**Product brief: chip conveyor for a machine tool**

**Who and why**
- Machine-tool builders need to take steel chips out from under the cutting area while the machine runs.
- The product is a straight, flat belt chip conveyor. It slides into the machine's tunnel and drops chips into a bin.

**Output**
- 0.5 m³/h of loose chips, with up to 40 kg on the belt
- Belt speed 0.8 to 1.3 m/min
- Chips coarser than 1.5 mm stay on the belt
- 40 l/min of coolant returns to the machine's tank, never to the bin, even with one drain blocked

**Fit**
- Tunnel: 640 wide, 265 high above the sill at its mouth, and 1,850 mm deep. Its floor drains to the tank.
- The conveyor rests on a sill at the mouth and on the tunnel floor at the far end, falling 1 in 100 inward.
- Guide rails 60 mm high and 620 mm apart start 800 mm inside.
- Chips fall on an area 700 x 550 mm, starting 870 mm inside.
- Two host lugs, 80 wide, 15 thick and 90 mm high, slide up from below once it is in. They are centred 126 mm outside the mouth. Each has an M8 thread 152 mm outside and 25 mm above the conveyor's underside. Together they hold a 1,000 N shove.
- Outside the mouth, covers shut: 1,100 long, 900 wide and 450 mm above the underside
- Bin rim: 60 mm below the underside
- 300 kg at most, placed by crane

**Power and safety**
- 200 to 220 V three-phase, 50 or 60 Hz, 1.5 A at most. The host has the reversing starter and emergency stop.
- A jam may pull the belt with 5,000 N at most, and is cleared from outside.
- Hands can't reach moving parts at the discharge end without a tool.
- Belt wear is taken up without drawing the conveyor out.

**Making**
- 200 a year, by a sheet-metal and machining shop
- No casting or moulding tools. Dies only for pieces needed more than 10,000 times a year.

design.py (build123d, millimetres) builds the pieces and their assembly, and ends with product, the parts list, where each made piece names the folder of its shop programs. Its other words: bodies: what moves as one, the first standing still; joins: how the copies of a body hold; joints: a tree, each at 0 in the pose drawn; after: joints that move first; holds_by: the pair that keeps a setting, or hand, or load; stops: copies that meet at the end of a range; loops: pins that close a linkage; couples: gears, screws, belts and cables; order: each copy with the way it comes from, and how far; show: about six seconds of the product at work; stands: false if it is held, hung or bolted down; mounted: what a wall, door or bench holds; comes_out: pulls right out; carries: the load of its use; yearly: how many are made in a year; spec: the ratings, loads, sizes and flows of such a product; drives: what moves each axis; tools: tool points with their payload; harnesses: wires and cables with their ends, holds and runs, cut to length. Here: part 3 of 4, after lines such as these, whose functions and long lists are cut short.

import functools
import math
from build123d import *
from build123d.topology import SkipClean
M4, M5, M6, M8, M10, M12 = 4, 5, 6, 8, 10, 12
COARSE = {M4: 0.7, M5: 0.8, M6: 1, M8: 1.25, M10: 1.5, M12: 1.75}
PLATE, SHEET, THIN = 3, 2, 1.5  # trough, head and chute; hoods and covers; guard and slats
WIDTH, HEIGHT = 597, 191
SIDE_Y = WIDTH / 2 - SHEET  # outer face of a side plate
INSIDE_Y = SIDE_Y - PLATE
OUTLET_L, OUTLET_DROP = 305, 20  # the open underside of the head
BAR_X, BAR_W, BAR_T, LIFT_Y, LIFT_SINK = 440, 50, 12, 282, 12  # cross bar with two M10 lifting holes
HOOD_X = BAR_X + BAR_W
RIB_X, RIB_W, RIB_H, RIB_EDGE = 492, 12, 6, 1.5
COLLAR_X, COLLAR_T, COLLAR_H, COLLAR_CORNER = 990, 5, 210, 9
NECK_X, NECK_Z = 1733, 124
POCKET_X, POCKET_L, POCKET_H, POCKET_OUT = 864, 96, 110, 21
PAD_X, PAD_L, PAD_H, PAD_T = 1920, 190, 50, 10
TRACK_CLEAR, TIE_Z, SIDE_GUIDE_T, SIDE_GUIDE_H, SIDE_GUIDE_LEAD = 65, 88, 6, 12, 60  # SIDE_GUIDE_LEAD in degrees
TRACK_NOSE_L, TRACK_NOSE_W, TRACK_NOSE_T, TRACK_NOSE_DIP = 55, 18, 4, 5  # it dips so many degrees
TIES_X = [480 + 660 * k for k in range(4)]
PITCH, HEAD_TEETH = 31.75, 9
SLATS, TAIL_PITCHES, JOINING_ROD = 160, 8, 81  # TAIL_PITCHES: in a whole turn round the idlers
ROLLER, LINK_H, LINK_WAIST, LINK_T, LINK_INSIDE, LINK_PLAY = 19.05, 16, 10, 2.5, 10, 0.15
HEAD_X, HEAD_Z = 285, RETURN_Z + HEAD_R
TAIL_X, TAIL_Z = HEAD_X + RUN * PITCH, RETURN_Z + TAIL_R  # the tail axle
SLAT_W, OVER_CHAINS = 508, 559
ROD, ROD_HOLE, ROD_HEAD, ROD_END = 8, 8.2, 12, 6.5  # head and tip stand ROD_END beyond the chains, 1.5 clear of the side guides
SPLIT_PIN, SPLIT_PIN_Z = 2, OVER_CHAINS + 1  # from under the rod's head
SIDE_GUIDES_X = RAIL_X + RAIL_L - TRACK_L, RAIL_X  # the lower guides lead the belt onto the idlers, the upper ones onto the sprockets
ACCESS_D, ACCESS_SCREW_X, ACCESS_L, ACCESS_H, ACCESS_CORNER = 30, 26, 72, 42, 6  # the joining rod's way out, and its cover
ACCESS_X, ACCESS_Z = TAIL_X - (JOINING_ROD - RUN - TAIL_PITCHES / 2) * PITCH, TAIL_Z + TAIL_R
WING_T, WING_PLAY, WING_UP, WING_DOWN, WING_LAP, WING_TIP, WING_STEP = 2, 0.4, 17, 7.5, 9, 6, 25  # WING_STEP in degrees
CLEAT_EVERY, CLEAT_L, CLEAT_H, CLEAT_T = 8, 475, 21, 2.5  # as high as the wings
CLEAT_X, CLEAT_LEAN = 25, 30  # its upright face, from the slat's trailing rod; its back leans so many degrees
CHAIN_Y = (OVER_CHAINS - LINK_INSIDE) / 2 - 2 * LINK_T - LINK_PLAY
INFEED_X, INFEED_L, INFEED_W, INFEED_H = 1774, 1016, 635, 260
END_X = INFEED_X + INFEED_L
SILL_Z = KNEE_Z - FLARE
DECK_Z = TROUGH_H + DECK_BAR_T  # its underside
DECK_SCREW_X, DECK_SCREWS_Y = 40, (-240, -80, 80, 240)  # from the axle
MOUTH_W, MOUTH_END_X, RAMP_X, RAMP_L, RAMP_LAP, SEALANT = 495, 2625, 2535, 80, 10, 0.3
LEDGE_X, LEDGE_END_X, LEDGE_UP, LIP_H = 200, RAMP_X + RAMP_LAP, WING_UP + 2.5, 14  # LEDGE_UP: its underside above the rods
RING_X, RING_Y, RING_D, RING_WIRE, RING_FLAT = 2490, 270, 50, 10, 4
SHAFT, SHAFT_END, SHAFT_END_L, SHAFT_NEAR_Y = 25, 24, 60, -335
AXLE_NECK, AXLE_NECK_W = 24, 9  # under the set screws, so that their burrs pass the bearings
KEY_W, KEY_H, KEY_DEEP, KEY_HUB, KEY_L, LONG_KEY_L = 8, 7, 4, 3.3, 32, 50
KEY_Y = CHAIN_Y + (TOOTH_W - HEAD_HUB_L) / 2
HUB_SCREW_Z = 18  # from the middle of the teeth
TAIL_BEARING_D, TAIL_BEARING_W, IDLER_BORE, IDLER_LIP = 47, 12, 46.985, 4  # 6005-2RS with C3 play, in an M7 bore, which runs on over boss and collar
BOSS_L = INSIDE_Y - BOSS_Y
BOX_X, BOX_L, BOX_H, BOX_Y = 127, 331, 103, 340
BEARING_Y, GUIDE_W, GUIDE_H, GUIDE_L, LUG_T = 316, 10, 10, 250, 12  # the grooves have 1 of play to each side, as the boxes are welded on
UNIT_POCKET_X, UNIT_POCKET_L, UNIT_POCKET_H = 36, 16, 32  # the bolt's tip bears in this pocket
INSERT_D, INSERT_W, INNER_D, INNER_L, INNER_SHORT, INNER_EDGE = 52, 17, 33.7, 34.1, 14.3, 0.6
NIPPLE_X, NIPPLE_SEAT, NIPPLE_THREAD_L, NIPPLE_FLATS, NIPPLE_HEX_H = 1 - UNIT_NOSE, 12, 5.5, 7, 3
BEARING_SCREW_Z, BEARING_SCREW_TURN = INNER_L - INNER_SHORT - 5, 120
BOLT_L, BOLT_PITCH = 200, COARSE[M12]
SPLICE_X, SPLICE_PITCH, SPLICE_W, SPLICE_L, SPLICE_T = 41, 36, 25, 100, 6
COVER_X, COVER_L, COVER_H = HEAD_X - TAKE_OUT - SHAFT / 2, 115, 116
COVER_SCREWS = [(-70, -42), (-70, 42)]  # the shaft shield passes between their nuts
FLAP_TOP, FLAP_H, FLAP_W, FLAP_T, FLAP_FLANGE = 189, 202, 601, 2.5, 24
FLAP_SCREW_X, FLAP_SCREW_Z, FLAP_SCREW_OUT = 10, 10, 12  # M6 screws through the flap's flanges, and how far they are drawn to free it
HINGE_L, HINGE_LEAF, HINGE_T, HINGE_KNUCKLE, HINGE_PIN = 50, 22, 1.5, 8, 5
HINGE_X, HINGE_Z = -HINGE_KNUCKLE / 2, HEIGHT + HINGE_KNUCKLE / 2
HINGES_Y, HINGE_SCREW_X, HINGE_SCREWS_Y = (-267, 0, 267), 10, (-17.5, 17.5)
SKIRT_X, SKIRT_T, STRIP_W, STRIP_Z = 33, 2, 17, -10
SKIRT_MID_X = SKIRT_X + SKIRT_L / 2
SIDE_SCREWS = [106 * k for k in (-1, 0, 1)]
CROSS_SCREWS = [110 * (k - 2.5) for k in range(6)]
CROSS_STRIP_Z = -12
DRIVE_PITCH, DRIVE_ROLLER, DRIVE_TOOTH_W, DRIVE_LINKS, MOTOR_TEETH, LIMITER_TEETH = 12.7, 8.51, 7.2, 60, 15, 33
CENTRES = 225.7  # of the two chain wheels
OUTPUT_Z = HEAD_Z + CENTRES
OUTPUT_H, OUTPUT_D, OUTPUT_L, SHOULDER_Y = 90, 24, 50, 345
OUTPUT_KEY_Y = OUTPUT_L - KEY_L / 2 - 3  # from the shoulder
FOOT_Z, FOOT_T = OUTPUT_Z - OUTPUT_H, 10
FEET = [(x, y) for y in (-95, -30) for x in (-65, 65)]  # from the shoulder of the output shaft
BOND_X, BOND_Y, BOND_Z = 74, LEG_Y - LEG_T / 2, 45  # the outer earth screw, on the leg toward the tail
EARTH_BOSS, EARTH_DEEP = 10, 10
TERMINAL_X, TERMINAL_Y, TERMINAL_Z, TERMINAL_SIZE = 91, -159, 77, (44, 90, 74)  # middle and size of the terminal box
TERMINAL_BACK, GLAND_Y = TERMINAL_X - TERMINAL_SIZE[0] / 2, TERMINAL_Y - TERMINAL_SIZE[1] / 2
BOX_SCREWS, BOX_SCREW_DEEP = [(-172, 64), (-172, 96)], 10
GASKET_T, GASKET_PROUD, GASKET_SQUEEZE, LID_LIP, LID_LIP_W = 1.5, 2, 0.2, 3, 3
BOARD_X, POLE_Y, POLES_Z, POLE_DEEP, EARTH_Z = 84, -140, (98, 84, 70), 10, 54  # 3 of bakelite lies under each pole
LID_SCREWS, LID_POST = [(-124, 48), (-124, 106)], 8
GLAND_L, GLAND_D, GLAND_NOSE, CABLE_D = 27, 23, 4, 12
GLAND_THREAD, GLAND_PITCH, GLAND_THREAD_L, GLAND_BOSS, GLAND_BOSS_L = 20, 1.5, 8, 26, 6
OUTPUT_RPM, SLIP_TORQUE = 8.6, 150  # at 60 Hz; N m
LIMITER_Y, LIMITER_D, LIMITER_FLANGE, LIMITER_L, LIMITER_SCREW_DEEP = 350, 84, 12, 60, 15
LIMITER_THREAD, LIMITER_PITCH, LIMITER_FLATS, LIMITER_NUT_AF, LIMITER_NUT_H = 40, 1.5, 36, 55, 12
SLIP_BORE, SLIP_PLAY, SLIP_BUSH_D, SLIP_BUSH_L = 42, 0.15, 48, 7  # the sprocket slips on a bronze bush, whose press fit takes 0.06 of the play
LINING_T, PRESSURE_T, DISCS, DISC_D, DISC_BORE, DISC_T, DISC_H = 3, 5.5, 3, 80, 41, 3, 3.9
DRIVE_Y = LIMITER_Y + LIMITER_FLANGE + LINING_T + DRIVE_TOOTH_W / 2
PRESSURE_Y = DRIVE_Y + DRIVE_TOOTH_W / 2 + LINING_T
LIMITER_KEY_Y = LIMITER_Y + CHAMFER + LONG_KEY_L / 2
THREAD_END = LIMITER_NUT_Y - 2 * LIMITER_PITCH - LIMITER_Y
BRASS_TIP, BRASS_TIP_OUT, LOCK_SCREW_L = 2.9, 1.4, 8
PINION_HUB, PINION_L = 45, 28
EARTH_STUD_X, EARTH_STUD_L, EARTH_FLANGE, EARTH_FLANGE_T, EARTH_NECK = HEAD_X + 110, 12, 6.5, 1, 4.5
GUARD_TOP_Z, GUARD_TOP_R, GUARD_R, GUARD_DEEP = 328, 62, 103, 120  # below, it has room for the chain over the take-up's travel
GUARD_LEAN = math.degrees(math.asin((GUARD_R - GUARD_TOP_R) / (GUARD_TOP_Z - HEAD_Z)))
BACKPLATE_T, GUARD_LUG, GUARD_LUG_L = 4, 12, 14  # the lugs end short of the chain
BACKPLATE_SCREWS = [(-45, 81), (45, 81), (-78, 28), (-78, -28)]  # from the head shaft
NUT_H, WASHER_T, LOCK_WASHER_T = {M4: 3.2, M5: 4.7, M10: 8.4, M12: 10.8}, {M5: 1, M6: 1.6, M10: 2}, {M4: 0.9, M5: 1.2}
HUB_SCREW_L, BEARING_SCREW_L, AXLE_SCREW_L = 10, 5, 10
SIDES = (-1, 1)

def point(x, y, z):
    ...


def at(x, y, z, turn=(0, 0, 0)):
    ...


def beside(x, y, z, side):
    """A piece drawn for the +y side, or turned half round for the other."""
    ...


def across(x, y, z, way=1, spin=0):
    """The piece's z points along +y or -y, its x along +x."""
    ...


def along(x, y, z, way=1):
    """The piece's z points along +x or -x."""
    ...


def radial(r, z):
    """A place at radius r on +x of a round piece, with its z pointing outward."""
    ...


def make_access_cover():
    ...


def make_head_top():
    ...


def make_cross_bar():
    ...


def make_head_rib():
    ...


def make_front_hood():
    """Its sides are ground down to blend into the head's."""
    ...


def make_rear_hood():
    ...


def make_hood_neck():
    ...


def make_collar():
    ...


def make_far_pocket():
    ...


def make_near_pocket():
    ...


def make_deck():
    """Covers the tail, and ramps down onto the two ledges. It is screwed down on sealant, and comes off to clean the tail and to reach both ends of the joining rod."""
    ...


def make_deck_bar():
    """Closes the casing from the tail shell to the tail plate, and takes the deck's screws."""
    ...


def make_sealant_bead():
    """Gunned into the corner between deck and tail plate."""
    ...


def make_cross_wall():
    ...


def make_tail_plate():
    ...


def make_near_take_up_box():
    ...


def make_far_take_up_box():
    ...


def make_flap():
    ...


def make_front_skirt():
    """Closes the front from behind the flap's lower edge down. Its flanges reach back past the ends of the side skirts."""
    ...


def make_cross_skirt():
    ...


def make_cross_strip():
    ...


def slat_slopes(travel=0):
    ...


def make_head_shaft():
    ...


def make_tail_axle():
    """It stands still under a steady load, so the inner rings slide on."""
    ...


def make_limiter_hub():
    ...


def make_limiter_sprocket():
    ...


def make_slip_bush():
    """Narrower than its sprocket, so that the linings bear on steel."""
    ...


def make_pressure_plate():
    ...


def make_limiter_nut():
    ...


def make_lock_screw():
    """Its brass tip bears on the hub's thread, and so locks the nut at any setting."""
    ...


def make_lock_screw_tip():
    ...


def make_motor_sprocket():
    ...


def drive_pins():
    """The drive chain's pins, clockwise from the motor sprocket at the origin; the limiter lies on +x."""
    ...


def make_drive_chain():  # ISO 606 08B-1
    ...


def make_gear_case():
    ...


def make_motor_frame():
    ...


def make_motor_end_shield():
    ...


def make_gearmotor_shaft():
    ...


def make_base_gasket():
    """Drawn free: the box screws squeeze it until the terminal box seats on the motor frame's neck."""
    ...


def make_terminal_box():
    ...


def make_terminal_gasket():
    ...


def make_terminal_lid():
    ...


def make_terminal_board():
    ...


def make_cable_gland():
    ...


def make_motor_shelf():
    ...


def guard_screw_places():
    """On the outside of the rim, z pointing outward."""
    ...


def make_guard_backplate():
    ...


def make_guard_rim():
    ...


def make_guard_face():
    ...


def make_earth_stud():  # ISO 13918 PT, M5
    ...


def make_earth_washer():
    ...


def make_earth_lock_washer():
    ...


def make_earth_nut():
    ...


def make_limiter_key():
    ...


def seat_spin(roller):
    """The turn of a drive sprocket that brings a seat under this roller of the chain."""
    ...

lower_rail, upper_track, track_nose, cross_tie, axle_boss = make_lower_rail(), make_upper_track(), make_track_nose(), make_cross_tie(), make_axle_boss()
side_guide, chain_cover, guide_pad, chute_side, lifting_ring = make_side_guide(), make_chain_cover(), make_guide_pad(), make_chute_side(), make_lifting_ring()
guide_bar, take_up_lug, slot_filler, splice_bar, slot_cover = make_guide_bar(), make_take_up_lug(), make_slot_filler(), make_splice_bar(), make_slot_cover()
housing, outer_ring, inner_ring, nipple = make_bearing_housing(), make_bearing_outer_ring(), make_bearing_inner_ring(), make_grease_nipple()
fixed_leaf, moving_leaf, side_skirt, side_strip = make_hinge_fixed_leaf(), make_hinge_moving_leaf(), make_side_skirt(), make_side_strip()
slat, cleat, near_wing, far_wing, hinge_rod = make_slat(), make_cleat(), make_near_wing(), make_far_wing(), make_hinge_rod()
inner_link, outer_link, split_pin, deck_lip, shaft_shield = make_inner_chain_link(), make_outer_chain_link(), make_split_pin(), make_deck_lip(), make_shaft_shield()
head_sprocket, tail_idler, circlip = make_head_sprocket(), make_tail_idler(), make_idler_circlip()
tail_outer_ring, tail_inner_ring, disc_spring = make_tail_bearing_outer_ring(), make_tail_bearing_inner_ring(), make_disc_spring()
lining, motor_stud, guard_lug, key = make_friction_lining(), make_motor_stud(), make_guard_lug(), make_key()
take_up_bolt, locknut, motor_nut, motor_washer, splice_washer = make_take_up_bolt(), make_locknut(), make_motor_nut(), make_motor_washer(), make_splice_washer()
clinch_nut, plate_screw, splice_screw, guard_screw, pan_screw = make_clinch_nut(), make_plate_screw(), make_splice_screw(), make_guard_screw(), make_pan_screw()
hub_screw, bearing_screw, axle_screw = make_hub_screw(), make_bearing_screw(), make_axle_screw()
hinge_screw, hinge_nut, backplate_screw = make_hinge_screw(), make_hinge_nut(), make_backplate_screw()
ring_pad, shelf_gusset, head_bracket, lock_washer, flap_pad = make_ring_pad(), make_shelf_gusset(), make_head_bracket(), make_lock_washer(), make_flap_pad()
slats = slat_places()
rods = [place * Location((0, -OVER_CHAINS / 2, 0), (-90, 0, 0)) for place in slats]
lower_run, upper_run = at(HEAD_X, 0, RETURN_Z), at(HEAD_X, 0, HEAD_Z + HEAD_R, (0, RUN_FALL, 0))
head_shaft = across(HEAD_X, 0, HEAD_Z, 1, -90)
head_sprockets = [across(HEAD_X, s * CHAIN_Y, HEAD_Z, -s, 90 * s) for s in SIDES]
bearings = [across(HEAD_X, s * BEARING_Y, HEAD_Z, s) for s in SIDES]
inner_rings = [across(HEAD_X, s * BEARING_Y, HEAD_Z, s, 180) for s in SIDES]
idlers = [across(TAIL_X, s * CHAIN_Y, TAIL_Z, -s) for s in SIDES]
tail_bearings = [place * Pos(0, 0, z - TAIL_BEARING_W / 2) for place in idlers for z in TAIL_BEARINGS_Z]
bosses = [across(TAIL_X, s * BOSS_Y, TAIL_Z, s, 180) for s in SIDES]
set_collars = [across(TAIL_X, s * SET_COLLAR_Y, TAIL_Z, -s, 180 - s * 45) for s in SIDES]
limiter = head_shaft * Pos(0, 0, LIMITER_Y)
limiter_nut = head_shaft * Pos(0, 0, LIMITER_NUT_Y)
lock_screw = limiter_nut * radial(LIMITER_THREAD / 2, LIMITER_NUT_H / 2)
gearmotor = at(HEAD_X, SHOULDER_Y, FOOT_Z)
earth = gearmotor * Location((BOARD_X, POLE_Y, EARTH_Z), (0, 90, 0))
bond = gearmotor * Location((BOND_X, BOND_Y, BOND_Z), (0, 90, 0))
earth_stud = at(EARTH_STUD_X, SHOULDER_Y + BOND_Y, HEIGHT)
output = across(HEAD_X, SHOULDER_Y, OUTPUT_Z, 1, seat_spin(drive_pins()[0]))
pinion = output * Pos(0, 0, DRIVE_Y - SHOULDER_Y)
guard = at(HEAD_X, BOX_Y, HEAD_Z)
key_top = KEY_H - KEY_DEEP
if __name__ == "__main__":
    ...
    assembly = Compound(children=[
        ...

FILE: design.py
        *[run * Location((x - HEAD_X, s * INSIDE_Y, 0), (90 - 90 * s, 0, 0)) * side_guide for run, x in zip((lower_run, upper_run), SIDE_GUIDES_X) for s in SIDES],  # Side guide
        *[upper_run * Location((TRACK_CLEAR, s * INSIDE_Y, -ROLLER / 2), (45 - 45 * s, 0, 0)) * upper_track for s in SIDES],  # Upper track
        *[upper_run * Location((TRACK_CLEAR, s * (INSIDE_Y - TRACK_NOSE_W / 2), -ROLLER / 2), (0, -TRACK_NOSE_DIP, 0)) * track_nose for s in SIDES],  # Track nose
        *[upper_run * Location(((LEDGE_X + LEDGE_END_X) / 2 - HEAD_X, s * INSIDE_Y, LEDGE_UP), (0, 0, 90 - 90 * s)) * chain_cover for s in SIDES],  # Chain cover
        *[at(x, 0, TIE_Z) * cross_tie for x in TIES_X],  # Cross tie
        *[place * axle_boss for place in bosses],  # Axle boss
        at(0, 0, HEIGHT) * make_head_top(),  # Head top-1
        at(BAR_X + BAR_W / 2, 0, HEIGHT) * make_cross_bar(),  # Cross bar-1
        at(RIB_X, 0, HEIGHT) * make_head_rib(),  # Head rib-1
        at(HOOD_X, 0, HEIGHT) * make_front_hood(),  # Front hood-1
        at(COLLAR_X, 0, 0) * make_collar(),  # Collar-1
        at(COLLAR_X + COLLAR_T, 0, HEIGHT) * make_rear_hood(),  # Rear hood-1
        at(NECK_X, 0, HEIGHT) * make_hood_neck(),  # Hood neck-1
        at(POCKET_X, -SIDE_Y, 0) * make_near_pocket(),  # Near pocket-1
        at(POCKET_X, SIDE_Y, 0) * make_far_pocket(),  # Far pocket-1
        *[beside(PAD_X, SIDE_Y, 0, s) * guide_pad for s in SIDES],  # Guide pad
        at(TAIL_X, 0, DECK_Z) * make_deck_bar(),  # Deck bar-1
        at(TAIL_X, 0, DECK_Z) * make_deck(),  # Deck-1
        *[at(TAIL_X, s * (MOUTH_W + PLATE) / 2, DECK_Z) * deck_lip for s in SIDES],  # Deck lip
        *[at(TAIL_X + DECK_SCREW_X, y, DECK_Z + PLATE) * splice_screw for y in DECK_SCREWS_Y],  # Deck screw
        *[beside(INFEED_X + INFEED_L / 2, SIDE_Y, SILL_Z, s) * chute_side for s in SIDES],  # Chute side
        at(INFEED_X, 0, INFEED_H) * make_cross_wall(),  # Cross wall-1
        at(END_X, 0, DECK_Z) * make_tail_plate(),  # Tail plate-1
        at(END_X - PLATE, 0, DECK_Z + PLATE) * make_sealant_bead(),  # Sealant bead-1
        *[upper_run * Pos(RING_X - HEAD_X, s * RING_Y, LEDGE_UP + PLATE) * lifting_ring for s in SIDES],  # Lifting ring
        *[upper_run * Location((RING_X - HEAD_X, s * INSIDE_Y, LEDGE_UP), (0, 0, 90 - 90 * s)) * ring_pad for s in SIDES],  # Ring pad
        at(BOX_X, -SIDE_Y, HEAD_Z) * make_near_take_up_box(),  # Near take-up box-1
        at(BOX_X, SIDE_Y, HEAD_Z) * make_far_take_up_box(),  # Far take-up box-1
        *[at(BOX_X + GUIDE_H, s * BEARING_Y, HEAD_Z + up * (BOX_H / 2 - PLATE), (90 + 90 * up, 0, 0)) * guide_bar for s in SIDES for up in SIDES],  # Guide bar
        *[at(BOX_X + BOX_L - LUG_T / 2, s * SIDE_Y, HEAD_Z, (90 - 90 * s, 0, 0)) * take_up_lug for s in SIDES],  # Take-up lug
        *[along(HEAD_X + UNIT_POCKET_X + BOLT_L, s * BEARING_Y, HEAD_Z) * take_up_bolt for s in SIDES],  # Take-up bolt
        *[along(BOX_X + BOX_L, s * BEARING_Y, HEAD_Z) * locknut for s in SIDES],  # Locknut
        *[at(0, s * SIDE_Y, HEAD_Z, (90 - 90 * s, 0, 0)) * slot_filler for s in SIDES],  # Slot filler
        *[across(SPLICE_X, s * INSIDE_Y, HEAD_Z, -s) * splice_bar for s in SIDES],  # Splice bar
        *[across(SPLICE_X, s * SIDE_Y, HEAD_Z + k * SPLICE_PITCH, s) * splice_washer for s in SIDES for k in (-1, 0, 1)],  # Splice washer
        *[across(SPLICE_X, s * (SIDE_Y + WASHER_T[M6]), HEAD_Z + k * SPLICE_PITCH, s) * splice_screw for s in SIDES for k in (-1, 0, 1)],  # Splice screw
        *[at(COVER_X, s * INSIDE_Y, HEAD_Z, (90 - 90 * s, 0, 0)) * slot_cover for s in SIDES],  # Slot cover
        *[across(COVER_X + x, s * (INSIDE_Y - SHEET), HEAD_Z + z, -s) * plate_screw for s in SIDES for x, z in COVER_SCREWS],  # Cover screw
        *[across(COVER_X + x, s * SIDE_Y, HEAD_Z + z, s) * clinch_nut for s in SIDES for x, z in COVER_SCREWS],  # Clinch nut
        at(-HINGE_T - FLAP_T, 0, FLAP_TOP) * make_flap(),  # Flap-1
        *[across(FLAP_SCREW_X, s * SIDE_Y, FLAP_SCREW_Z, s) * flap_pad for s in SIDES],  # Flap pad
        *[across(FLAP_SCREW_X, s * FLAP_W / 2, FLAP_SCREW_Z, s) * guard_screw for s in SIDES],  # Flap screw
        at(0, 0, STRIP_Z + STRIP_W / 2) * make_front_skirt(),  # Front skirt-1
        *[at(HINGE_X, y, HINGE_Z) * fixed_leaf for y in HINGES_Y],  # Hinge fixed leaf
        *[at(HINGE_X, y, HINGE_Z, (0, -90, 0)) * moving_leaf for y in HINGES_Y],  # Hinge moving leaf
        *[at(HINGE_SCREW_X, y + dy, HEIGHT + HINGE_T) * hinge_screw for y in HINGES_Y for dy in HINGE_SCREWS_Y],  # Hinge screw
        *[at(HINGE_SCREW_X, y + dy, HEIGHT - PLATE, (180, 0, 0)) * hinge_nut for y in HINGES_Y for dy in HINGE_SCREWS_Y],  # Hinge nut
        *[beside(SKIRT_MID_X, SIDE_Y + SKIRT_T, STRIP_Z, s) * Rot(90, 0, 0) * side_skirt for s in SIDES],  # Side skirt
        *[across(SKIRT_MID_X, s * (SIDE_Y + SKIRT_T), STRIP_Z, s) * side_strip for s in SIDES],  # Side strip
        at(OUTLET_L, 0, CROSS_STRIP_Z, (90, 90, 0)) * make_cross_skirt(),  # Cross skirt-1
        at(OUTLET_L + SKIRT_T, 0, CROSS_STRIP_Z, (90, 90, 0)) * make_cross_strip(),  # Cross strip-1
        *[across(SKIRT_MID_X + x, s * INSIDE_Y, STRIP_Z, -s) * plate_screw for s in SIDES for x in SIDE_SCREWS],  # Skirt screw
        *[along(OUTLET_L - PLATE, y, CROSS_STRIP_Z, -1) * plate_screw for y in CROSS_SCREWS],  # Skirt screw
        head_shaft * make_head_shaft(),  # Head shaft-1
        *[head_shaft * radial(SHAFT / 2 - KEY_DEEP, s * KEY_Y) * key for s in SIDES],  # Key
        *[place * head_sprocket for place in head_sprockets],  # Head sprocket
        *[place * radial(SHAFT / 2 + key_top + HUB_SCREW_L, HUB_SCREW_Z) * hub_screw for place in head_sprockets],  # Hub screw
        *[across(HEAD_X, s * SIDE_Y, HEAD_Z, s) * shaft_shield for s in SIDES],  # Shaft shield
        *[place * housing for place in bearings],  # Bearing housing
        *[place * outer_ring for place in bearings],  # Bearing outer ring
        *[place * inner_ring for place in inner_rings],  # Bearing inner ring
        *[place * Rot(0, 0, turn) * radial(SHAFT / 2 + BEARING_SCREW_L, BEARING_SCREW_Z) * bearing_screw for turn in (0, BEARING_SCREW_TURN) for place in inner_rings],  # Bearing screw
        *[along(HEAD_X + NIPPLE_X, s * BEARING_Y, HEAD_Z, -1) * nipple for s in SIDES],  # Grease nipple
        across(TAIL_X, SIDE_Y, TAIL_Z) * make_tail_axle(),  # Tail axle-1
        *[place * tail_idler for place in idlers],  # Tail idler
        *[place * Pos(0, 0, TAIL_BEARING_W / 2) * circlip for place in idlers],  # Idler circlip
        *[place * tail_outer_ring for place in tail_bearings],  # Tail bearing outer ring
        *[place * tail_inner_ring for place in tail_bearings],  # Tail bearing inner ring
        *[place * axle_boss for place in set_collars],  # Set collar
        *[place * radial(AXLE_NECK / 2 + AXLE_SCREW_L, BOSS_L / 2) * axle_screw for place in bosses + set_collars],  # Axle screw
        *[place * slat for place in slats],  # Slat
        *[place * Pos(CLEAT_X, 0, -ROD_HOLE / 2) * cleat for place in slats[::CLEAT_EVERY]],  # Cleat
        *[place * Pos(0, SLAT_W / 2 + WING_PLAY, 0) * near_wing for place in slats],  # Near wing
        *[place * Pos(0, -SLAT_W / 2 - WING_PLAY, 0) * far_wing for place in slats],  # Far wing
        *[place * hinge_rod for place in rods],  # Hinge rod
        *[place * Pos(0, 0, SPLIT_PIN_Z) * split_pin for place in rods],  # Split pin
        *[place * Pos(0, s * CHAIN_Y, 0) * inner_link for place in slats[::2] for s in SIDES],  # Inner chain link
        *[place * Pos(0, s * CHAIN_Y, 0) * outer_link for place in slats[1::2] for s in SIDES],  # Outer chain link
        across(HEAD_X, DRIVE_Y, OUTPUT_Z, 1, 90) * make_drive_chain(),  # Drive chain-1
        head_shaft * radial(SHAFT_END / 2 - KEY_DEEP, LIMITER_KEY_Y) * make_limiter_key(),  # Limiter key-1
        limiter * make_limiter_hub(),  # Limiter hub-1
        limiter * radial(SHAFT_END / 2 + key_top + HUB_SCREW_L, LIMITER_FLANGE / 2) * hub_screw,  # Hub screw-3
        *[across(HEAD_X, DRIVE_Y + s * DRIVE_TOOTH_W / 2, HEAD_Z, s) * lining for s in SIDES],  # Friction lining
        across(HEAD_X, DRIVE_Y, HEAD_Z, 1, seat_spin(drive_pins()[DRIVE_LINKS // 2] - Vector(CENTRES, 0))) * make_limiter_sprocket(),  # Limiter sprocket-1
        head_shaft * Pos(0, 0, DRIVE_Y - SLIP_BUSH_L / 2) * make_slip_bush(),  # Slip bush-1
        head_shaft * Pos(0, 0, PRESSURE_Y) * make_pressure_plate(),  # Pressure plate-1
        *[across(HEAD_X, PRESSURE_Y + PRESSURE_T + (k + k % 2) * DISC_H, HEAD_Z, (-1) ** k) * disc_spring for k in range(DISCS)],  # Disc spring
        limiter_nut * make_limiter_nut(),  # Limiter nut-1
        lock_screw * make_lock_screw(),  # Lock screw-1
        lock_screw * make_lock_screw_tip(),  # Lock screw tip-1
        pinion * make_motor_sprocket(),  # Motor sprocket-1
        pinion * radial(OUTPUT_D / 2 + key_top + HUB_SCREW_L, HUB_SCREW_Z) * hub_screw,  # Hub screw-4
        output * radial(OUTPUT_D / 2 - KEY_DEEP, OUTPUT_KEY_Y) * key,  # Key-3
        output * make_gearmotor_shaft(),  # Gearmotor shaft-1
        gearmotor * make_gear_case(),  # Gear case-1
        gearmotor * make_motor_frame(),  # Motor frame-1
        gearmotor * make_motor_end_shield(),  # Motor end shield-1
        gearmotor * make_base_gasket(),  # Base gasket-1
        gearmotor * make_terminal_box(),  # Terminal box-1
        *[gearmotor * Location((TERMINAL_BACK + SHEET, y, z), (0, 90, 0)) * pan_screw for y, z in BOX_SCREWS],  # Box screw
        gearmotor * make_terminal_board(),  # Terminal board-1
        gearmotor * make_terminal_gasket(),  # Terminal gasket-1
        gearmotor * make_terminal_lid(),  # Terminal lid-1
        *[gearmotor * Location((BOARD_X, POLE_Y, z), (0, 90, 0)) * pan_screw for z in POLES_Z],  # Terminal screw
        earth * Pos(0, 0, LOCK_WASHER_T[M4]) * pan_screw,  # Terminal screw-4
        bond * Pos(0, 0, LOCK_WASHER_T[M4]) * pan_screw,  # Earth screw-1
        *[place * lock_washer for place in (earth, bond)],  # Lock washer
        earth_stud * make_earth_stud(),  # Earth stud-1
        earth_stud * Pos(0, 0, EARTH_FLANGE_T) * make_earth_washer(),  # Earth washer-1
        earth_stud * Pos(0, 0, EARTH_FLANGE_T + WASHER_T[M5]) * make_earth_lock_washer(),  # Earth lock washer-1
        earth_stud * Pos(0, 0, EARTH_FLANGE_T + WASHER_T[M5] + LOCK_WASHER_T[M5]) * make_earth_nut(),  # Earth nut-1
        *[gearmotor * Location((TERMINAL_X + TERMINAL_SIZE[0] / 2 + GASKET_T, y, z), (0, 90, 0)) * pan_screw for y, z in LID_SCREWS],  # Lid screw
        gearmotor * Location((TERMINAL_X, GLAND_Y, TERMINAL_Z), (90, 0, 0)) * make_cable_gland(),  # Cable gland-1
        at(HEAD_X, SIDE_Y, HEIGHT) * make_motor_shelf(),  # Motor shelf-1
        *[at(HEAD_X + x, SIDE_Y, HEIGHT - PLATE) * shelf_gusset for x, _ in FEET[2:]],  # Shelf gusset
        *[at(HEAD_X + x, INSIDE_Y, HEIGHT - PLATE) * head_bracket for x, _ in FEET[:2]],  # Head bracket

        *[at(HEAD_X + x, SHOULDER_Y + y, HEIGHT) * motor_stud for x, y in FEET],  # Motor stud
        *[gearmotor * Pos(x, y, z) * motor_washer for z in (-WASHER_T[M10], FOOT_T) for x, y in FEET],  # Motor washer
        *[gearmotor * Pos(x, y, z) * motor_nut for z in (-WASHER_T[M10] - NUT_H[M10], FOOT_T + WASHER_T[M10]) for x, y in FEET],  # Motor nut
        guard * make_guard_backplate(),  # Guard backplate-1
        *[across(HEAD_X + x, BOX_Y + BACKPLATE_T, HEAD_Z + z) * backplate_screw for x, z in BACKPLATE_SCREWS],  # Backplate screw
        *[across(HEAD_X + x, BOX_Y - PLATE, HEAD_Z + z, -1) * clinch_nut for x, z in BACKPLATE_SCREWS],  # Clinch nut
        *[guard * place * Pos(0, 0, -THIN) * guard_lug for place in guard_screw_places()],  # Guard lug
        guard * make_guard_rim(),  # Guard rim-1
        guard * Pos(0, GUARD_DEEP, 0) * make_guard_face(),  # Guard face-1
        *[guard * place * guard_screw for place in guard_screw_places()],  # Guard screw
        across(ACCESS_X, SIDE_Y, ACCESS_Z) * make_access_cover(),  # Access cover-1
        *[across(ACCESS_X + s * ACCESS_SCREW_X, SIDE_Y + SHEET, ACCESS_Z) * plate_screw for s in SIDES],  # Cover screw
        *[across(ACCESS_X + s * ACCESS_SCREW_X, INSIDE_Y, ACCESS_Z, -1) * clinch_nut for s in SIDES],  # Clinch nut
    ])


# Product

def copies(piece, last=2, first=1, step=1):
    return [f"{piece}-{k}" for k in range(first, last + 1, step)]


def made(material, finish, *names):
    return {name: {"folder": name.lower().replace(" ", "_").replace("-", "_"), "material": material, "finish": finish} for name in names}


def bought(name, material, finish, grams, *threads):
    return {"bought": name, "material": material, "finish": finish, "grams": grams, **({"threads": list(threads)} if threads else {})}


def thread(d, start, end, male=False, pitch=None):
    return {"male": male, "d": d, "pitch": pitch or COARSE[d], "from": list(start), "to": list(end)}


def put(names, way=None, travel=0):
    return {"put": [names] if isinstance(names, str) else names, **({"from": way, "travel": travel} if way else {})}


def welds(piece, *others):
    return [[other, piece, "weld"] for other in others]


def links_of(k):
    """The far and the near chain link beside slat k + 1."""
    return copies(("Inner chain link", "Outer chain link")[k % 2], k // 2 * 2 + 2, k // 2 * 2 + 1)


def on_motor(x, y, z):
    return point(HEAD_X + x, SHOULDER_Y + y, FOOT_Z + z)


PAINT, DARK_PAINT = "#e4e3da paint", "#4a4d52 paint"
GEARMOTOR = "helical gear motor 0.2 kW, 200:1, 200-220 V three-phase 1.1 A, shaft 24, height 90"
TAKE_UP_UNIT = "take-up ball bearing unit UCT205, shaft 25"
TAIL_BEARING = "deep groove ball bearing 6005-2RS C3 sealed, greased for life, 25 x 47 x 12, 10.1 kN"
SIDE_CHAIN = "hinge belt side chain without pins: hardened waisted side bars 16 x 2.5 and rollers 19.05, pitch 31.75 when taut on 8 mm rods"
LOCK_SCREW = "set screw with brass tip M6 x 8, socket 3"
BUTT_HINGE = "butt hinge 50 x 44 x 1.5, plain steel"
ABOVE, BELOW, HEAD, TAIL, NEAR, FAR = [0, 0, 1], [0, 0, -1], [-1, 0, 0], [1, 0, 0], [0, -1, 0], [0, 1, 0]
EACH_SIDE = ((1, NEAR, FAR), (2, FAR, NEAR))  # the copies' number, the way out and the way in
HEAD_SPEED = round(6 * OUTPUT_RPM * MOTOR_TEETH / LIMITER_TEETH, 1)  # degrees a second: 1.12 m/min at 60 Hz, 0.93 at 50 Hz
MOTOR_KEY_WAY = list(Vector(1, 0, 0).rotate(Axis.Y, seat_spin(drive_pins()[0])))
SHOW_PITCHES, SHOW_STEPS = 2, 8
STEP_SECONDS = round(360 / HEAD_TEETH / HEAD_SPEED / SHOW_STEPS, 2)
BOLT_TURN, BOLT_IN = 360 / BOLT_PITCH, BOX_X + BOX_L - HEAD_X - UNIT_POCKET_X  # degrees a millimetre; the length inside the take-up box
BOLT_FREE = BOLT_L - BOLT_IN - NUT_H[M12]  # the thread behind the locknut
FLAP_SCREWS_OUT = dict.fromkeys(("near flap screw", "far flap screw"), FLAP_SCREW_OUT * 360 / COARSE[M6])  # degrees that free the flap
CORES = (("U", "red"), ("V", "white"), ("W", "black"), ("PE", "green"))

pieces = {
    **made("mild steel S235", PAINT, "Near side plate", "Far side plate", "Floor", "Tail shell", "Head top", "Cross bar", "Head rib", "Front hood", "Rear hood", "Hood neck", "Collar",
           "Near pocket", "Far pocket", "Guide pad", "Chute side", "Cross wall", "Near take-up box", "Far take-up box", "Take-up lug", "Slot filler", "Flap",
           "Motor shelf", "Shelf gusset", "Head bracket", "Guard backplate", "Guard lug", "Guard rim", "Guard face", "Access cover",
           "Flap pad", "Front skirt", "Side skirt", "Cross skirt"),
    **made("mild steel S235", DARK_PAINT, "Chain cover", "Deck", "Deck lip", "Deck bar", "Tail plate", "Side strip", "Cross strip", "Splice bar", "Slot cover"),
    **made("mild steel S235", "steel", "Lower rail", "Side guide", "Upper track", "Track nose", "Cross tie", "Axle boss", "Guide bar", "Ring pad", "Motor stud"),
    **made("structural steel S355", "steel", "Slat", "Cleat"),  # the cold-forming grade S355MC
    **made("steel DC01", "steel", "Near wing", "Far wing"),
    **made("steel C45", "steel", "Hinge rod", "Head shaft", "Head sprocket", "Tail axle", "Tail idler", "Limiter hub", "Limiter sprocket", "Pressure plate", "Limiter nut"),
    **made("bronze CuSn12", "bronze", "Slip bush"),
    **made("UHMW-PE", "black plastic", "Shaft shield"),
    "Lifting ring": bought("weld-on ring 10 x 30", "mild steel S235", PAINT, 73),
    "Sealant bead": bought("coolant-proof polyurethane sealant, from a cartridge", "rubber PU", "#cdb95c rubber", 25),
    "Hinge fixed leaf": bought(BUTT_HINGE, "mild steel S235", PAINT, 26),
    "Hinge moving leaf": bought(BUTT_HINGE, "mild steel S235", PAINT, 16),
    "Inner chain link": bought(SIDE_CHAIN, "steel", "steel", 37),
    "Outer chain link": bought(SIDE_CHAIN, "steel", "steel", 37),
    "Split pin": {**bought("opened split pin ISO1234 2 x 16, in 8 mm pin, zinc-plated steel", "mild steel", "zinc steel", 0.3), "flexible": True},  # soft wire that stays bent
    "Bearing housing": bought(TAKE_UP_UNIT, "cast iron", "green paint", 640, thread(M6, (NIPPLE_X, 0, 0), (-INSERT_D / 2, 0, 0))),
    "Bearing outer ring": bought(TAKE_UP_UNIT, "bearing steel 100Cr6", "bright steel", 105),
    "Bearing inner ring": bought(TAKE_UP_UNIT, "bearing steel 100Cr6", "bright steel", 86,
                                 *[thread(M6, *[Vector(d / 2, 0, BEARING_SCREW_Z).rotate(Axis.Z, turn) for d in (INNER_D, SHAFT)]) for turn in (0, BEARING_SCREW_TURN)]),
    "Grease nipple": bought("straight cone grease nipple M6 x 1", "zinc steel", "zinc steel", 3.1, thread(M6, (0, 0, -NIPPLE_THREAD_L), (0, 0, 0), True)),
    "Tail bearing outer ring": bought(TAIL_BEARING, "bearing steel 100Cr6", "bright steel", 45),
    "Tail bearing inner ring": bought(TAIL_BEARING, "bearing steel 100Cr6", "bright steel", 36),
    "Idler circlip": {**bought("bore circlip DIN 472 47 x 1.75, groove 49.5 x 1.85", "spring steel", "blackened steel", 6.5), "flexible": True},
    "Key": bought("parallel key DIN6885 A 8 x 7 x 32, steel C45", "steel C45", "bright steel", 13),
    "Limiter key": bought("parallel key DIN6885 A 8 x 7 x 50, steel C45", "steel C45", "bright steel", 21),
    "Friction lining": bought("clutch friction lining 84 x 43 x 3", "phenolic laminate", "#5a4632 plastic", 22),
    "Disc spring": bought("disc spring DIN 2093 B, 80 x 41 x 3, free height 5.3, drawn loaded to 9000 N", "spring steel 51CrV4", "blackened steel", 87),
    "Lock screw": bought(LOCK_SCREW, "steel, 45H", "blackened steel", 0.9, thread(M6, (0, 0, BRASS_TIP_OUT), (0, 0, LOCK_SCREW_L), True)),
    "Lock screw tip": bought(LOCK_SCREW, "brass", "brass", 0.16),
    "Drive chain": bought(f"endless roller chain ISO 606 08B-1, a loop of {DRIVE_LINKS} links", "steel", "steel", 530),
    "Motor sprocket": bought(f"sprocket 08B-1, {MOTOR_TEETH} teeth, bore 24, keyway 8", "steel C45", "steel", 300, thread(M6, (PINION_HUB / 2, 0, HUB_SCREW_Z), (OUTPUT_D / 2, 0, HUB_SCREW_Z))),
    "Gear case": bought(GEARMOTOR, "aluminium A380", PAINT, 4800, thread(M4, (BOND_X, BOND_Y, BOND_Z), (BOND_X - EARTH_DEEP, BOND_Y, BOND_Z))),
    "Motor frame": bought(GEARMOTOR, "aluminium A380", PAINT, 3200, *[thread(M4, (TERMINAL_BACK, y, z), (TERMINAL_BACK - BOX_SCREW_DEEP, y, z)) for y, z in BOX_SCREWS]),
    "Motor end shield": bought(GEARMOTOR, "aluminium A380", PAINT, 280),
    "Gearmotor shaft": bought(GEARMOTOR, "steel C45", "steel", 390),
    "Terminal box": bought(GEARMOTOR, "aluminium A380", PAINT, 110, thread(GLAND_THREAD, (TERMINAL_X, GLAND_Y, TERMINAL_Z), (TERMINAL_X, GLAND_Y + GLAND_BOSS_L, TERMINAL_Z), pitch=GLAND_PITCH),
                           thread(M4, (BOARD_X, POLE_Y, EARTH_Z), (BOARD_X - EARTH_DEEP, POLE_Y, EARTH_Z)),
                           *[thread(M4, (TERMINAL_X + TERMINAL_SIZE[0] / 2 - SHEET, y, z), (TERMINAL_X, y, z)) for y, z in LID_SCREWS]),
    "Terminal board": bought(GEARMOTOR, "bakelite and brass", "black plastic", 20, *[thread(M4, (BOARD_X, POLE_Y, z), (BOARD_X - POLE_DEEP, POLE_Y, z)) for z in POLES_Z]),
    "Base gasket": bought(GEARMOTOR, "rubber NBR", "black rubber", 9),
    "Terminal gasket": bought(GEARMOTOR, "rubber NBR", "black rubber", 2),
    "Terminal lid": bought(GEARMOTOR, "aluminium A380", PAINT, 120),
    "Cable gland": bought("cable gland M20 x 1.5, for cable 12 mm, black nylon", "PA6", "black plastic", 13, thread(GLAND_THREAD, (0, 0, 0), (0, 0, -GLAND_THREAD_L), True, GLAND_PITCH)),
    "Lock washer": bought("split lock washer DIN127 B 4, zinc-plated", "spring steel", "zinc steel", 0.2),
    "Earth stud": bought(f"weld stud M5 x {EARTH_STUD_L}, ISO 13918 PT, steel 4.8, copper plated", "mild steel S235", "copper plated steel", 1.7,
                         thread(M5, (0, 0, 2 * EARTH_FLANGE_T), (0, 0, EARTH_STUD_L), True)),
    "Earth lock washer": bought("split lock washer DIN127 B 5, zinc-plated", "spring steel", "zinc steel", 0.4),
    "Earth washer": {"bought": "ISO7089 M5"},
    "Earth nut": {"bought": "ISO4032 M5"},
    "Earth screw": {"bought": "ISO7045 M4x8"},
    "Take-up bolt": {"bought": f"ISO4017 M12x{BOLT_L}"},
    "Locknut": {"bought": "ISO4032 M12"},
    "Motor nut": {"bought": "ISO4032 M10"},
    "Motor washer": {"bought": "ISO7089 M10"},
    "Splice washer": {"bought": "ISO7089 M6"},
    "Splice screw": {"bought": "ISO7380 M6x12"},
    "Deck screw": {"bought": "ISO7380 M6x12"},
    "Skirt screw": {"bought": "ISO4017 M6x10"},
    "Cover screw": {"bought": "ISO4017 M6x10"},
    "Backplate screw": {"bought": "ISO4017 M6x12"},
    "Clinch nut": {"bought": "CLINCH M6"},
    "Guard screw": {"bought": "ISO4762 M6x10", "finish": "blackened steel"},
    "Flap screw": {"bought": "ISO4762 M6x10", "finish": "blackened steel"},
    "Hinge screw": {"bought": "ISO7380 M4x12", "finish": PAINT},
    "Hinge nut": {"bought": "ISO10511 M4"},
    "Terminal screw": {"bought": "ISO7045 M4x8"},
    "Box screw": {"bought": "ISO7045 M4x8"},
    "Lid screw": {"bought": "ISO7045 M4x8"},
    "Hub screw": {"bought": "ISO4026 M6x10"},
    "Bearing screw": {"bought": "ISO4026 M6x5"},
    "Axle screw": {"bought": "ISO4026 M8x10"},
}
pieces["Set collar"] = dict(pieces["Axle boss"])
pieces["Take-up lug"]["threads"] = [thread(M12, *[(s * LUG_T / 2, BEARING_Y - SIDE_Y, 0) for s in SIDES])]
pieces["Cross bar"]["threads"] = [thread(M10, (0, s * LIFT_Y, 0), (0, s * LIFT_Y, -BAR_T)) for s in SIDES]
pieces["Limiter hub"]["threads"] = [thread(LIMITER_THREAD, (0, 0, LIMITER_L), (0, 0, THREAD_END), True, LIMITER_PITCH)]
pieces["Limiter nut"]["threads"] = [thread(LIMITER_THREAD, (0, 0, 0), (0, 0, LIMITER_NUT_H), pitch=LIMITER_PITCH)]

# MIG welds, stitched along tracks, rails, side guides, chain covers, hoods and take-up boxes; TIG at both toes of the cleats, in each gap between the knuckles, and to tack the wings to the slats; hinge leaves are spot welded to the flap, and its pads to the side plates.
# The motor studs are plug welded from below, and the earth stud is shot on. Studs, threads and guide bars are masked for painting, and the bars are greased.
# Set screws, skirt screws and cover screws go in with medium thread-locker.
joins = [
    *welds("Floor-1", "Near side plate-1", "Far side plate-1", "Tail shell-1"),
    *[join for k, side in ((1, "Near"), (2, "Far")) for join in (
        *welds(f"{side} side plate-1", "Tail shell-1", f"Lower rail-{k}", *copies("Side guide", 4, k, 2), f"Upper track-{k}", f"Track nose-{k}", f"Chain cover-{k}", f"Axle boss-{k}", f"Ring pad-{k}", "Head top-1", "Cross bar-1",
               "Front hood-1", "Collar-1", "Rear hood-1", "Hood neck-1", "Deck bar-1", f"Chute side-{k}", f"{side} pocket-1", f"Guide pad-{k}", f"Flap pad-{k}", "Front skirt-1", f"{side} take-up box-1"),
        *welds(f"Upper track-{k}", *copies("Cross tie", len(TIES_X))),
        *welds(f"Chute side-{k}", "Cross wall-1", "Tail plate-1"),
        *welds(f"{side} take-up box-1", f"Take-up lug-{k}", *copies("Guide bar", 2 * k, 2 * k - 1)),
        *[[clinch, f"{side} side plate-1", "press"] for clinch in copies("Clinch nut", 2 * k, 2 * k - 1)],
        *welds(f"Chain cover-{k}", f"Lifting ring-{k}", f"Ring pad-{k}"),
        *[[outer, f"Tail idler-{k}", "press"] for outer in copies("Tail bearing outer ring", 2 * k, 2 * k - 1)])],
    *[[clinch, sheet, "press"] for sheet, last in (("Motor shelf-1", 6), ("Far take-up box-1", 8), ("Far side plate-1", 10)) for clinch in copies("Clinch nut", last, last - 1)],
    ["Slip bush-1", "Limiter sprocket-1", "press"],
    *welds("Cross bar-1", "Head top-1", "Front hood-1", "Head rib-1"),
    *welds("Collar-1", "Front hood-1", "Rear hood-1"),
    *welds("Hood neck-1", "Rear hood-1", "Cross wall-1"),
    *welds("Deck bar-1", "Tail shell-1", "Tail plate-1"),
    *welds("Deck-1", *copies("Deck lip")),
    *[["Sealant bead-1", plate, "glue"] for plate in ("Deck-1", "Tail plate-1")],
    *welds("Head top-1", "Motor shelf-1", *copies("Motor stud"), *copies("Head bracket"), "Earth stud-1"),
    *welds("Far side plate-1", *copies("Head bracket")),
    *[join for gusset in copies("Shelf gusset") for join in welds(gusset, "Far side plate-1", "Far take-up box-1", "Motor shelf-1")],
    *welds("Motor shelf-1", "Far take-up box-1", *copies("Motor stud", 4, 3)),
    *welds("Flap-1", *copies("Hinge moving leaf", 3)),
    *welds("Guard backplate-1", *copies("Guard lug", 4)),
    *welds("Guard rim-1", "Guard face-1"),
    *[join for k in range(SLATS) for join in welds(f"Slat-{k + 1}", f"Near wing-{k + 1}", f"Far wing-{k + 1}")],
    *[[f"Cleat-{k + 1}", name, "weld"] for k, name in enumerate(copies("Slat", SLATS, 1, CLEAT_EVERY))],
]

casing_steps = [
    put("Floor-1"), put("Tail shell-1", TAIL, 80),
    *[step for k, out, inward in EACH_SIDE for step in (
        {"group": f"side {k}", "steps": [put(("Near side plate-1", "Far side plate-1")[k - 1]), put([f"Lower rail-{k}", f"Axle boss-{k}", f"Ring pad-{k}"], inward, 40),
                                         put(f"Chain cover-{k}", inward, 60), put(copies("Side guide", 4, k, 2), inward, 60), put(f"Upper track-{k}", inward, 60), put(f"Track nose-{k}", inward, 60),
                                         *[put(copies("Head bracket") + copies("Clinch nut", 10, 9), inward, 40)] * (out == FAR), put(copies("Clinch nut", 2 * k, 2 * k - 1), out, 10)]},
        put(f"@side {k}", out, 60))],
    put(copies("Cross tie", len(TIES_X)), HEAD, 2600),
    put("Deck bar-1", ABOVE, 30), put(copies("Lifting ring"), ABOVE, 30),
    {"group": "head top", "steps": [put("Head top-1"), put([*copies("Motor stud"), "Earth stud-1"], ABOVE, 20)]},
    *[put(name, ABOVE, 220) for name in ("Cross bar-1", "@head top", "Front hood-1", "Head rib-1", "Collar-1", "Rear hood-1", "Hood neck-1", "Tail plate-1")],
    *[put([f"Chute side-{k}", f"Guide pad-{k}", f"Flap pad-{k}", ("Near pocket-1", "Far pocket-1")[k - 1]], out, 40) for k, out, _ in EACH_SIDE],
    put("Cross wall-1", ABOVE, 130), put("Front skirt-1", HEAD, 60),
    *[step for k, out, inward in EACH_SIDE for step in (
        {"group": f"take-up box {k}", "steps": [put(("Near take-up box-1", "Far take-up box-1")[k - 1]), put(copies("Guide bar", 2 * k, 2 * k - 1), inward, 40), put(f"Take-up lug-{k}", TAIL, 20),
                                                *[put(copies("Clinch nut", 8, 7), inward, 50)] * (out == FAR)]},
        put(f"@take-up box {k}", out, 50))],
    put(copies("Shelf gusset"), FAR, 50),
    {"group": "shelf", "steps": [put("Motor shelf-1"), put(copies("Motor stud", 4, 3), ABOVE, 20), put(copies("Clinch nut", 6, 5), NEAR, 50)]}, put("@shelf", ABOVE, 90),
]

tail_steps = [
    *[step for k, out, inward in EACH_SIDE for step in (
        {"group": f"idler {k}", "steps": [put(f"Tail idler-{k}"), put(f"Idler circlip-{k}", out, 30),
                                          *[put([f"Tail bearing {part} ring-{n}" for part in ("outer", "inner")], way, 30) for n, way in ((2 * k - 1, out), (2 * k, inward))]]},
        *[{"put": [name], "path": [[0, 100 * inward[1], 0], [-105, 0, 0], [0, 0, 260]]} for name in (f"@idler {k}", f"Set collar-{k}")])],
    put("Tail axle-1", FAR, 620),
    *[{"put": [f"Axle screw-{k}"], "path": [[-30, 0, 0], [0, 100 * inward[1], 0], [-75, 0, 0], [0, 0, 260]]} for k, _, inward in EACH_SIDE],
    put(copies("Axle screw", 4, 3), [-1, 0, 1], 120),
]

# The bearings slide on loose. Once the sprockets are centred in the casing, each set screw is turned to face the open end of its box, and locked with a key 200 long.
head_steps = [
    {"group": "head shaft", "steps": [
        put("Head shaft-1"), put(copies("Key"), ABOVE, 15),
        *[step for k, out, _ in EACH_SIDE for step in (
            put(f"Head sprocket-{k}", out, 200), put(f"Shaft shield-{k}", out, 140), put([f"Bearing {part}-{k}" for part in ("housing", "outer ring", "inner ring")], out, 140))],
        put(copies("Hub screw"), ABOVE, 50), put(copies("Grease nipple"), HEAD, 15),
        *[{"put": [f"Bearing screw-{k + 2}"], "path": [list(Vector(-BEARING_SCREW_L - 1, 0).rotate(Axis((0, 0, 0), out), BEARING_SCREW_TURN)), [0, 100 * out[1], 0]]} for k, out, _ in EACH_SIDE]]},
    put("@head shaft", HEAD, 380),
    *[{"put": [f"Bearing screw-{k}"], "path": [[-BEARING_SCREW_L - 1, 0, 0], [0, out[1], 0], [-HEAD_X, 0, 0]]} for k, out, _ in EACH_SIDE],  # the units come with these screws in them
]


def forward(k):
    """The way that slat k + 1 runs."""
    return list(Vector(1, 0, 0).rotate(Axis.Y, -slat_slopes()[k]))


def slat_steps(k, first):
    """A slat gets its wings and cleat, and is meshed with the one before."""
    cleat = [put(f"Cleat-{k // CLEAT_EVERY + 1}", NEAR, 500)] * (k % CLEAT_EVERY == 0)
    return [{"group": f"slat {k + 1}", "steps": [put(f"Slat-{k + 1}"), *cleat, put(f"Near wing-{k + 1}", NEAR, 10), put(f"Far wing-{k + 1}", FAR, 10)]},
            put(f"@slat {k + 1}", None if k == first else forward(k), 25)]


# The belt is built on the bench as one open length, without its joining rod. With the deck off, it is fed in at the tail, along the lower rails, round the sprockets
# and back on the tracks. Its ends are meshed in the open infeed; the rod goes in through the access hole, and is pinned from above. To open it again, the rod is
# levered back from the near wall until its head stands clear for pliers.
JOINING = [f"{part}-{JOINING_ROD + 1}" for part in ("Hinge rod", "Split pin")]
belt_steps = [
    {"group": "belt", "steps": [
        *[{"group": half, "steps": [step for k in range(SLATS // 2) for step in slat_steps((first + k) % SLATS, first)]}
          for half, first in (("head half", 3 * SLATS // 4), ("tail half", SLATS // 4))],
        put("@head half"), put("@tail half", TAIL, 30),
        *[{"put": copies("Inner chain link", SLATS, k, 2) + copies("Outer chain link", SLATS, k, 2), "in_place": "wound"} for k in (1, 2)],
        put([rod for rod in copies("Hinge rod", SLATS) if rod not in JOINING], FAR, 600),
        {"put": [pin for pin in copies("Split pin", SLATS) if pin not in JOINING], "in_place": "opened"}]},
    {"put": ["@belt"], "in_place": "threaded"}, put(JOINING[0], FAR, 600), {"put": JOINING[1:], "in_place": "opened"},
    put("Access cover-1", FAR, 10), put(copies("Cover screw", 6, 5), FAR, 15),
    {"group": "deck", "steps": [put("Deck-1"), put(copies("Deck lip"), BELOW, 30)]}, put("@deck", ABOVE, 160), put(copies("Deck screw", len(DECK_SCREWS_Y)), ABOVE, 20),
    {"put": ["Sealant bead-1"], "in_place": "poured"},
]

take_up_steps = [step for k, out, inward in EACH_SIDE for step in (
    {"put": [f"Slot cover-{k}"], "path": [[-40, 0, 0], [0, 0, -160]]}, put(copies("Cover screw", 2 * k, 2 * k - 1), inward, 15),
    put(f"Slot filler-{k}", out, 60), put(f"Splice bar-{k}", HEAD, 160),
    put(copies("Splice washer", 3 * k, 3 * k - 2), out, 15), put(copies("Splice screw", 3 * k, 3 * k - 2), out, 20),
    {"group": f"take-up bolt {k}", "steps": [put(f"Take-up bolt-{k}"), put(f"Locknut-{k}", HEAD, 160)]}, put(f"@take-up bolt {k}", TAIL, 150))]

drive_steps = [
    put(copies("Motor nut", 4), ABOVE, 50), put(copies("Motor washer", 4), ABOVE, 50),
    put([f"{name}-1" for name in ("Gear case", "Motor frame", "Motor end shield", "Gearmotor shaft", "Base gasket", "Terminal box", "Terminal board", "Terminal gasket")], ABOVE, 50),
    *[{"put": copies(name, 8, first, 2), "path": [[0, 0, rise], [out, 0, 0]]} for name, rise in (("Motor washer", 23), ("Motor nut", 21)) for first, out in ((5, -60), (6, 60))],
    put(copies("Box screw"), TAIL, 50), put("Lock washer-2", TAIL, 20), put("Earth screw-1", TAIL, 20), *[put(f"Earth {part}-1", ABOVE, 15) for part in ("washer", "lock washer", "nut")],
    {"group": "backplate", "steps": [put("Guard backplate-1"), put(copies("Guard lug", 4), FAR, 20)]}, put("@backplate", FAR, 90), put(copies("Backplate screw", 4), FAR, 20),
    put("Limiter key-1", ABOVE, 15), put("Limiter hub-1", FAR, 70), put("Hub screw-3", ABOVE, 35),
    {"group": "limiter sprocket", "steps": [put("Limiter sprocket-1"), put("Slip bush-1", FAR, 10)]},
    *[put(name, FAR, 60) for name in ("Friction lining-1", "@limiter sprocket", "Friction lining-2", "Pressure plate-1", *copies("Disc spring", DISCS), "Limiter nut-1")],
    put(["Lock screw-1", "Lock screw tip-1"], ABOVE, 15), put("Key-3", MOTOR_KEY_WAY, 15), put("Motor sprocket-1", FAR, 50), put("Hub screw-4", MOTOR_KEY_WAY, 15),
    {"put": ["Drive chain-1"], "in_place": "wound"},
    {"group": "guard", "steps": [put("Guard rim-1"), put("Guard face-1", FAR, 20)]}, put("@guard", FAR, 120),
    *[put(copies("Guard screw", s + 3, s + 2), [s, 0, math.tan(math.radians(GUARD_LEAN))], 20) for s in SIDES],
    put("Cable gland-1", NEAR, 20), put("Lock washer-1", TAIL, 40), put(copies("Terminal screw", 4), TAIL, 40), put("Terminal lid-1", TAIL, 60), put(copies("Lid screw"), TAIL, 15),
]

outlet_steps = [
    *[step for k, out, inward in EACH_SIDE for step in (
        put(f"Side skirt-{k}", BELOW, 60), put(f"Side strip-{k}", BELOW, 60), put(copies("Skirt screw", 3 * k, 3 * k - 2), inward, 15))],
    put("Cross skirt-1", BELOW, 60), put("Cross strip-1", BELOW, 60), put(copies("Skirt screw", 12, 7), HEAD, 15),
    {"group": "flap", "steps": [put("Flap-1"), *[put([f"Hinge moving leaf-{k}", f"Hinge fixed leaf-{k}"], TAIL, 30) for k in (1, 2, 3)]]},
    put("@flap", [-1, 0, 1], 50), put(copies("Hinge screw", 6), ABOVE, 15), put(copies("Hinge nut", 6), BELOW, 15),
    *[put(f"Flap screw-{k}", out, 20) for k, out, _ in EACH_SIDE],
]

# Supply: 200 to 220 V three-phase, 1.1 A, from the host machine's breaker, reversing contactor and overload relay, which its stop button drops.
# The relay guards the motor, and the limiter the belt: in a jam it slips, and the motor runs on under its rated current until it is switched off.
# The gearmotor is the only load. One four-core cable reaches its U, V, W and earth screws through the gland; the other end is left loose for the host.
# A lead from the gearmotor's outer earth screw to a stud on the head top earths the welded casing, as the painted feet can't be relied on.
CABLE_END = (620, 50, 205)
motor_cable = {
    "name": "Motor cable", "after": "Terminal screw-4",
    "ends": {
        **{net.lower(): {"on": f"Terminal screw-{k + 1}", "by": "ring M4", "at": on_motor(BOARD_X, POLE_Y, z), "out": NEAR, "row": TAIL}
           for k, ((net, _), z) in enumerate(zip(CORES, (*POLES_Z, EARTH_Z)))},
        "inner": {"by": "strip", "at": on_motor(TERMINAL_X, GLAND_Y + 10, TERMINAL_Z), "along": FAR},
        "outer": {"by": "strip", "at": point(*CABLE_END), "along": TAIL},
        "host": {"by": "open", "at": point(640, 50, 265), "out": BELOW, "row": [1, -1, 0], "pitch": 8},
    },
    "holds": {"gland": {"by": "Cable gland-1", "at": on_motor(TERMINAL_X, GLAND_Y - GLAND_L / 2, TERMINAL_Z), "along": NEAR}},
    "runs": [*[[net.lower(), length, "inner"] for (net, _), length in zip(CORES, (52, 46, 46, 53))],
             ["inner", 24, "gland", 365, point(382, 58, 262), point(412, 10, 240), point(465, 15, 226), point(535, 35, 213), "outer"], ["outer", 75, "host"]],
    "cables": [{"kind": "4x1.5 oil-resistant rubber cable", "d": CABLE_D, "from": "inner", "to": "outer",
                "cores": [[net, str(k + 1), str(k + 1), colour, 0 if net == "PE" else 1.1] for k, (net, colour) in enumerate(CORES)]}],
    "wires": [[net, *ends, f"1.5 mm2 {colour}", 0 if net == "PE" else 1.1] for k, (net, colour) in enumerate(CORES)
              for ends in ((f"{net.lower()}.1", f"inner.{k + 1}"), (f"outer.{k + 1}", f"host.{k + 1}"))],
}
earth_lead = {
    "name": "Earth lead", "after": "Earth nut-1",
    "ends": {"motor": {"on": "Earth screw-1", "by": "ring M4", "at": on_motor(BOND_X, BOND_Y, BOND_Z), "out": FAR, "row": TAIL},
             "casing": {"on": "Earth stud-1", "by": "ring M5", "at": point(EARTH_STUD_X, SHOULDER_Y + BOND_Y, HEIGHT + EARTH_FLANGE_T + WASHER_T[M5]), "out": FAR, "row": ABOVE}},
    "runs": [["motor", 105, "casing"]],
    "wires": [["PE", "motor.1", "casing.1", "2.5 mm2 green-yellow", 0]],
}
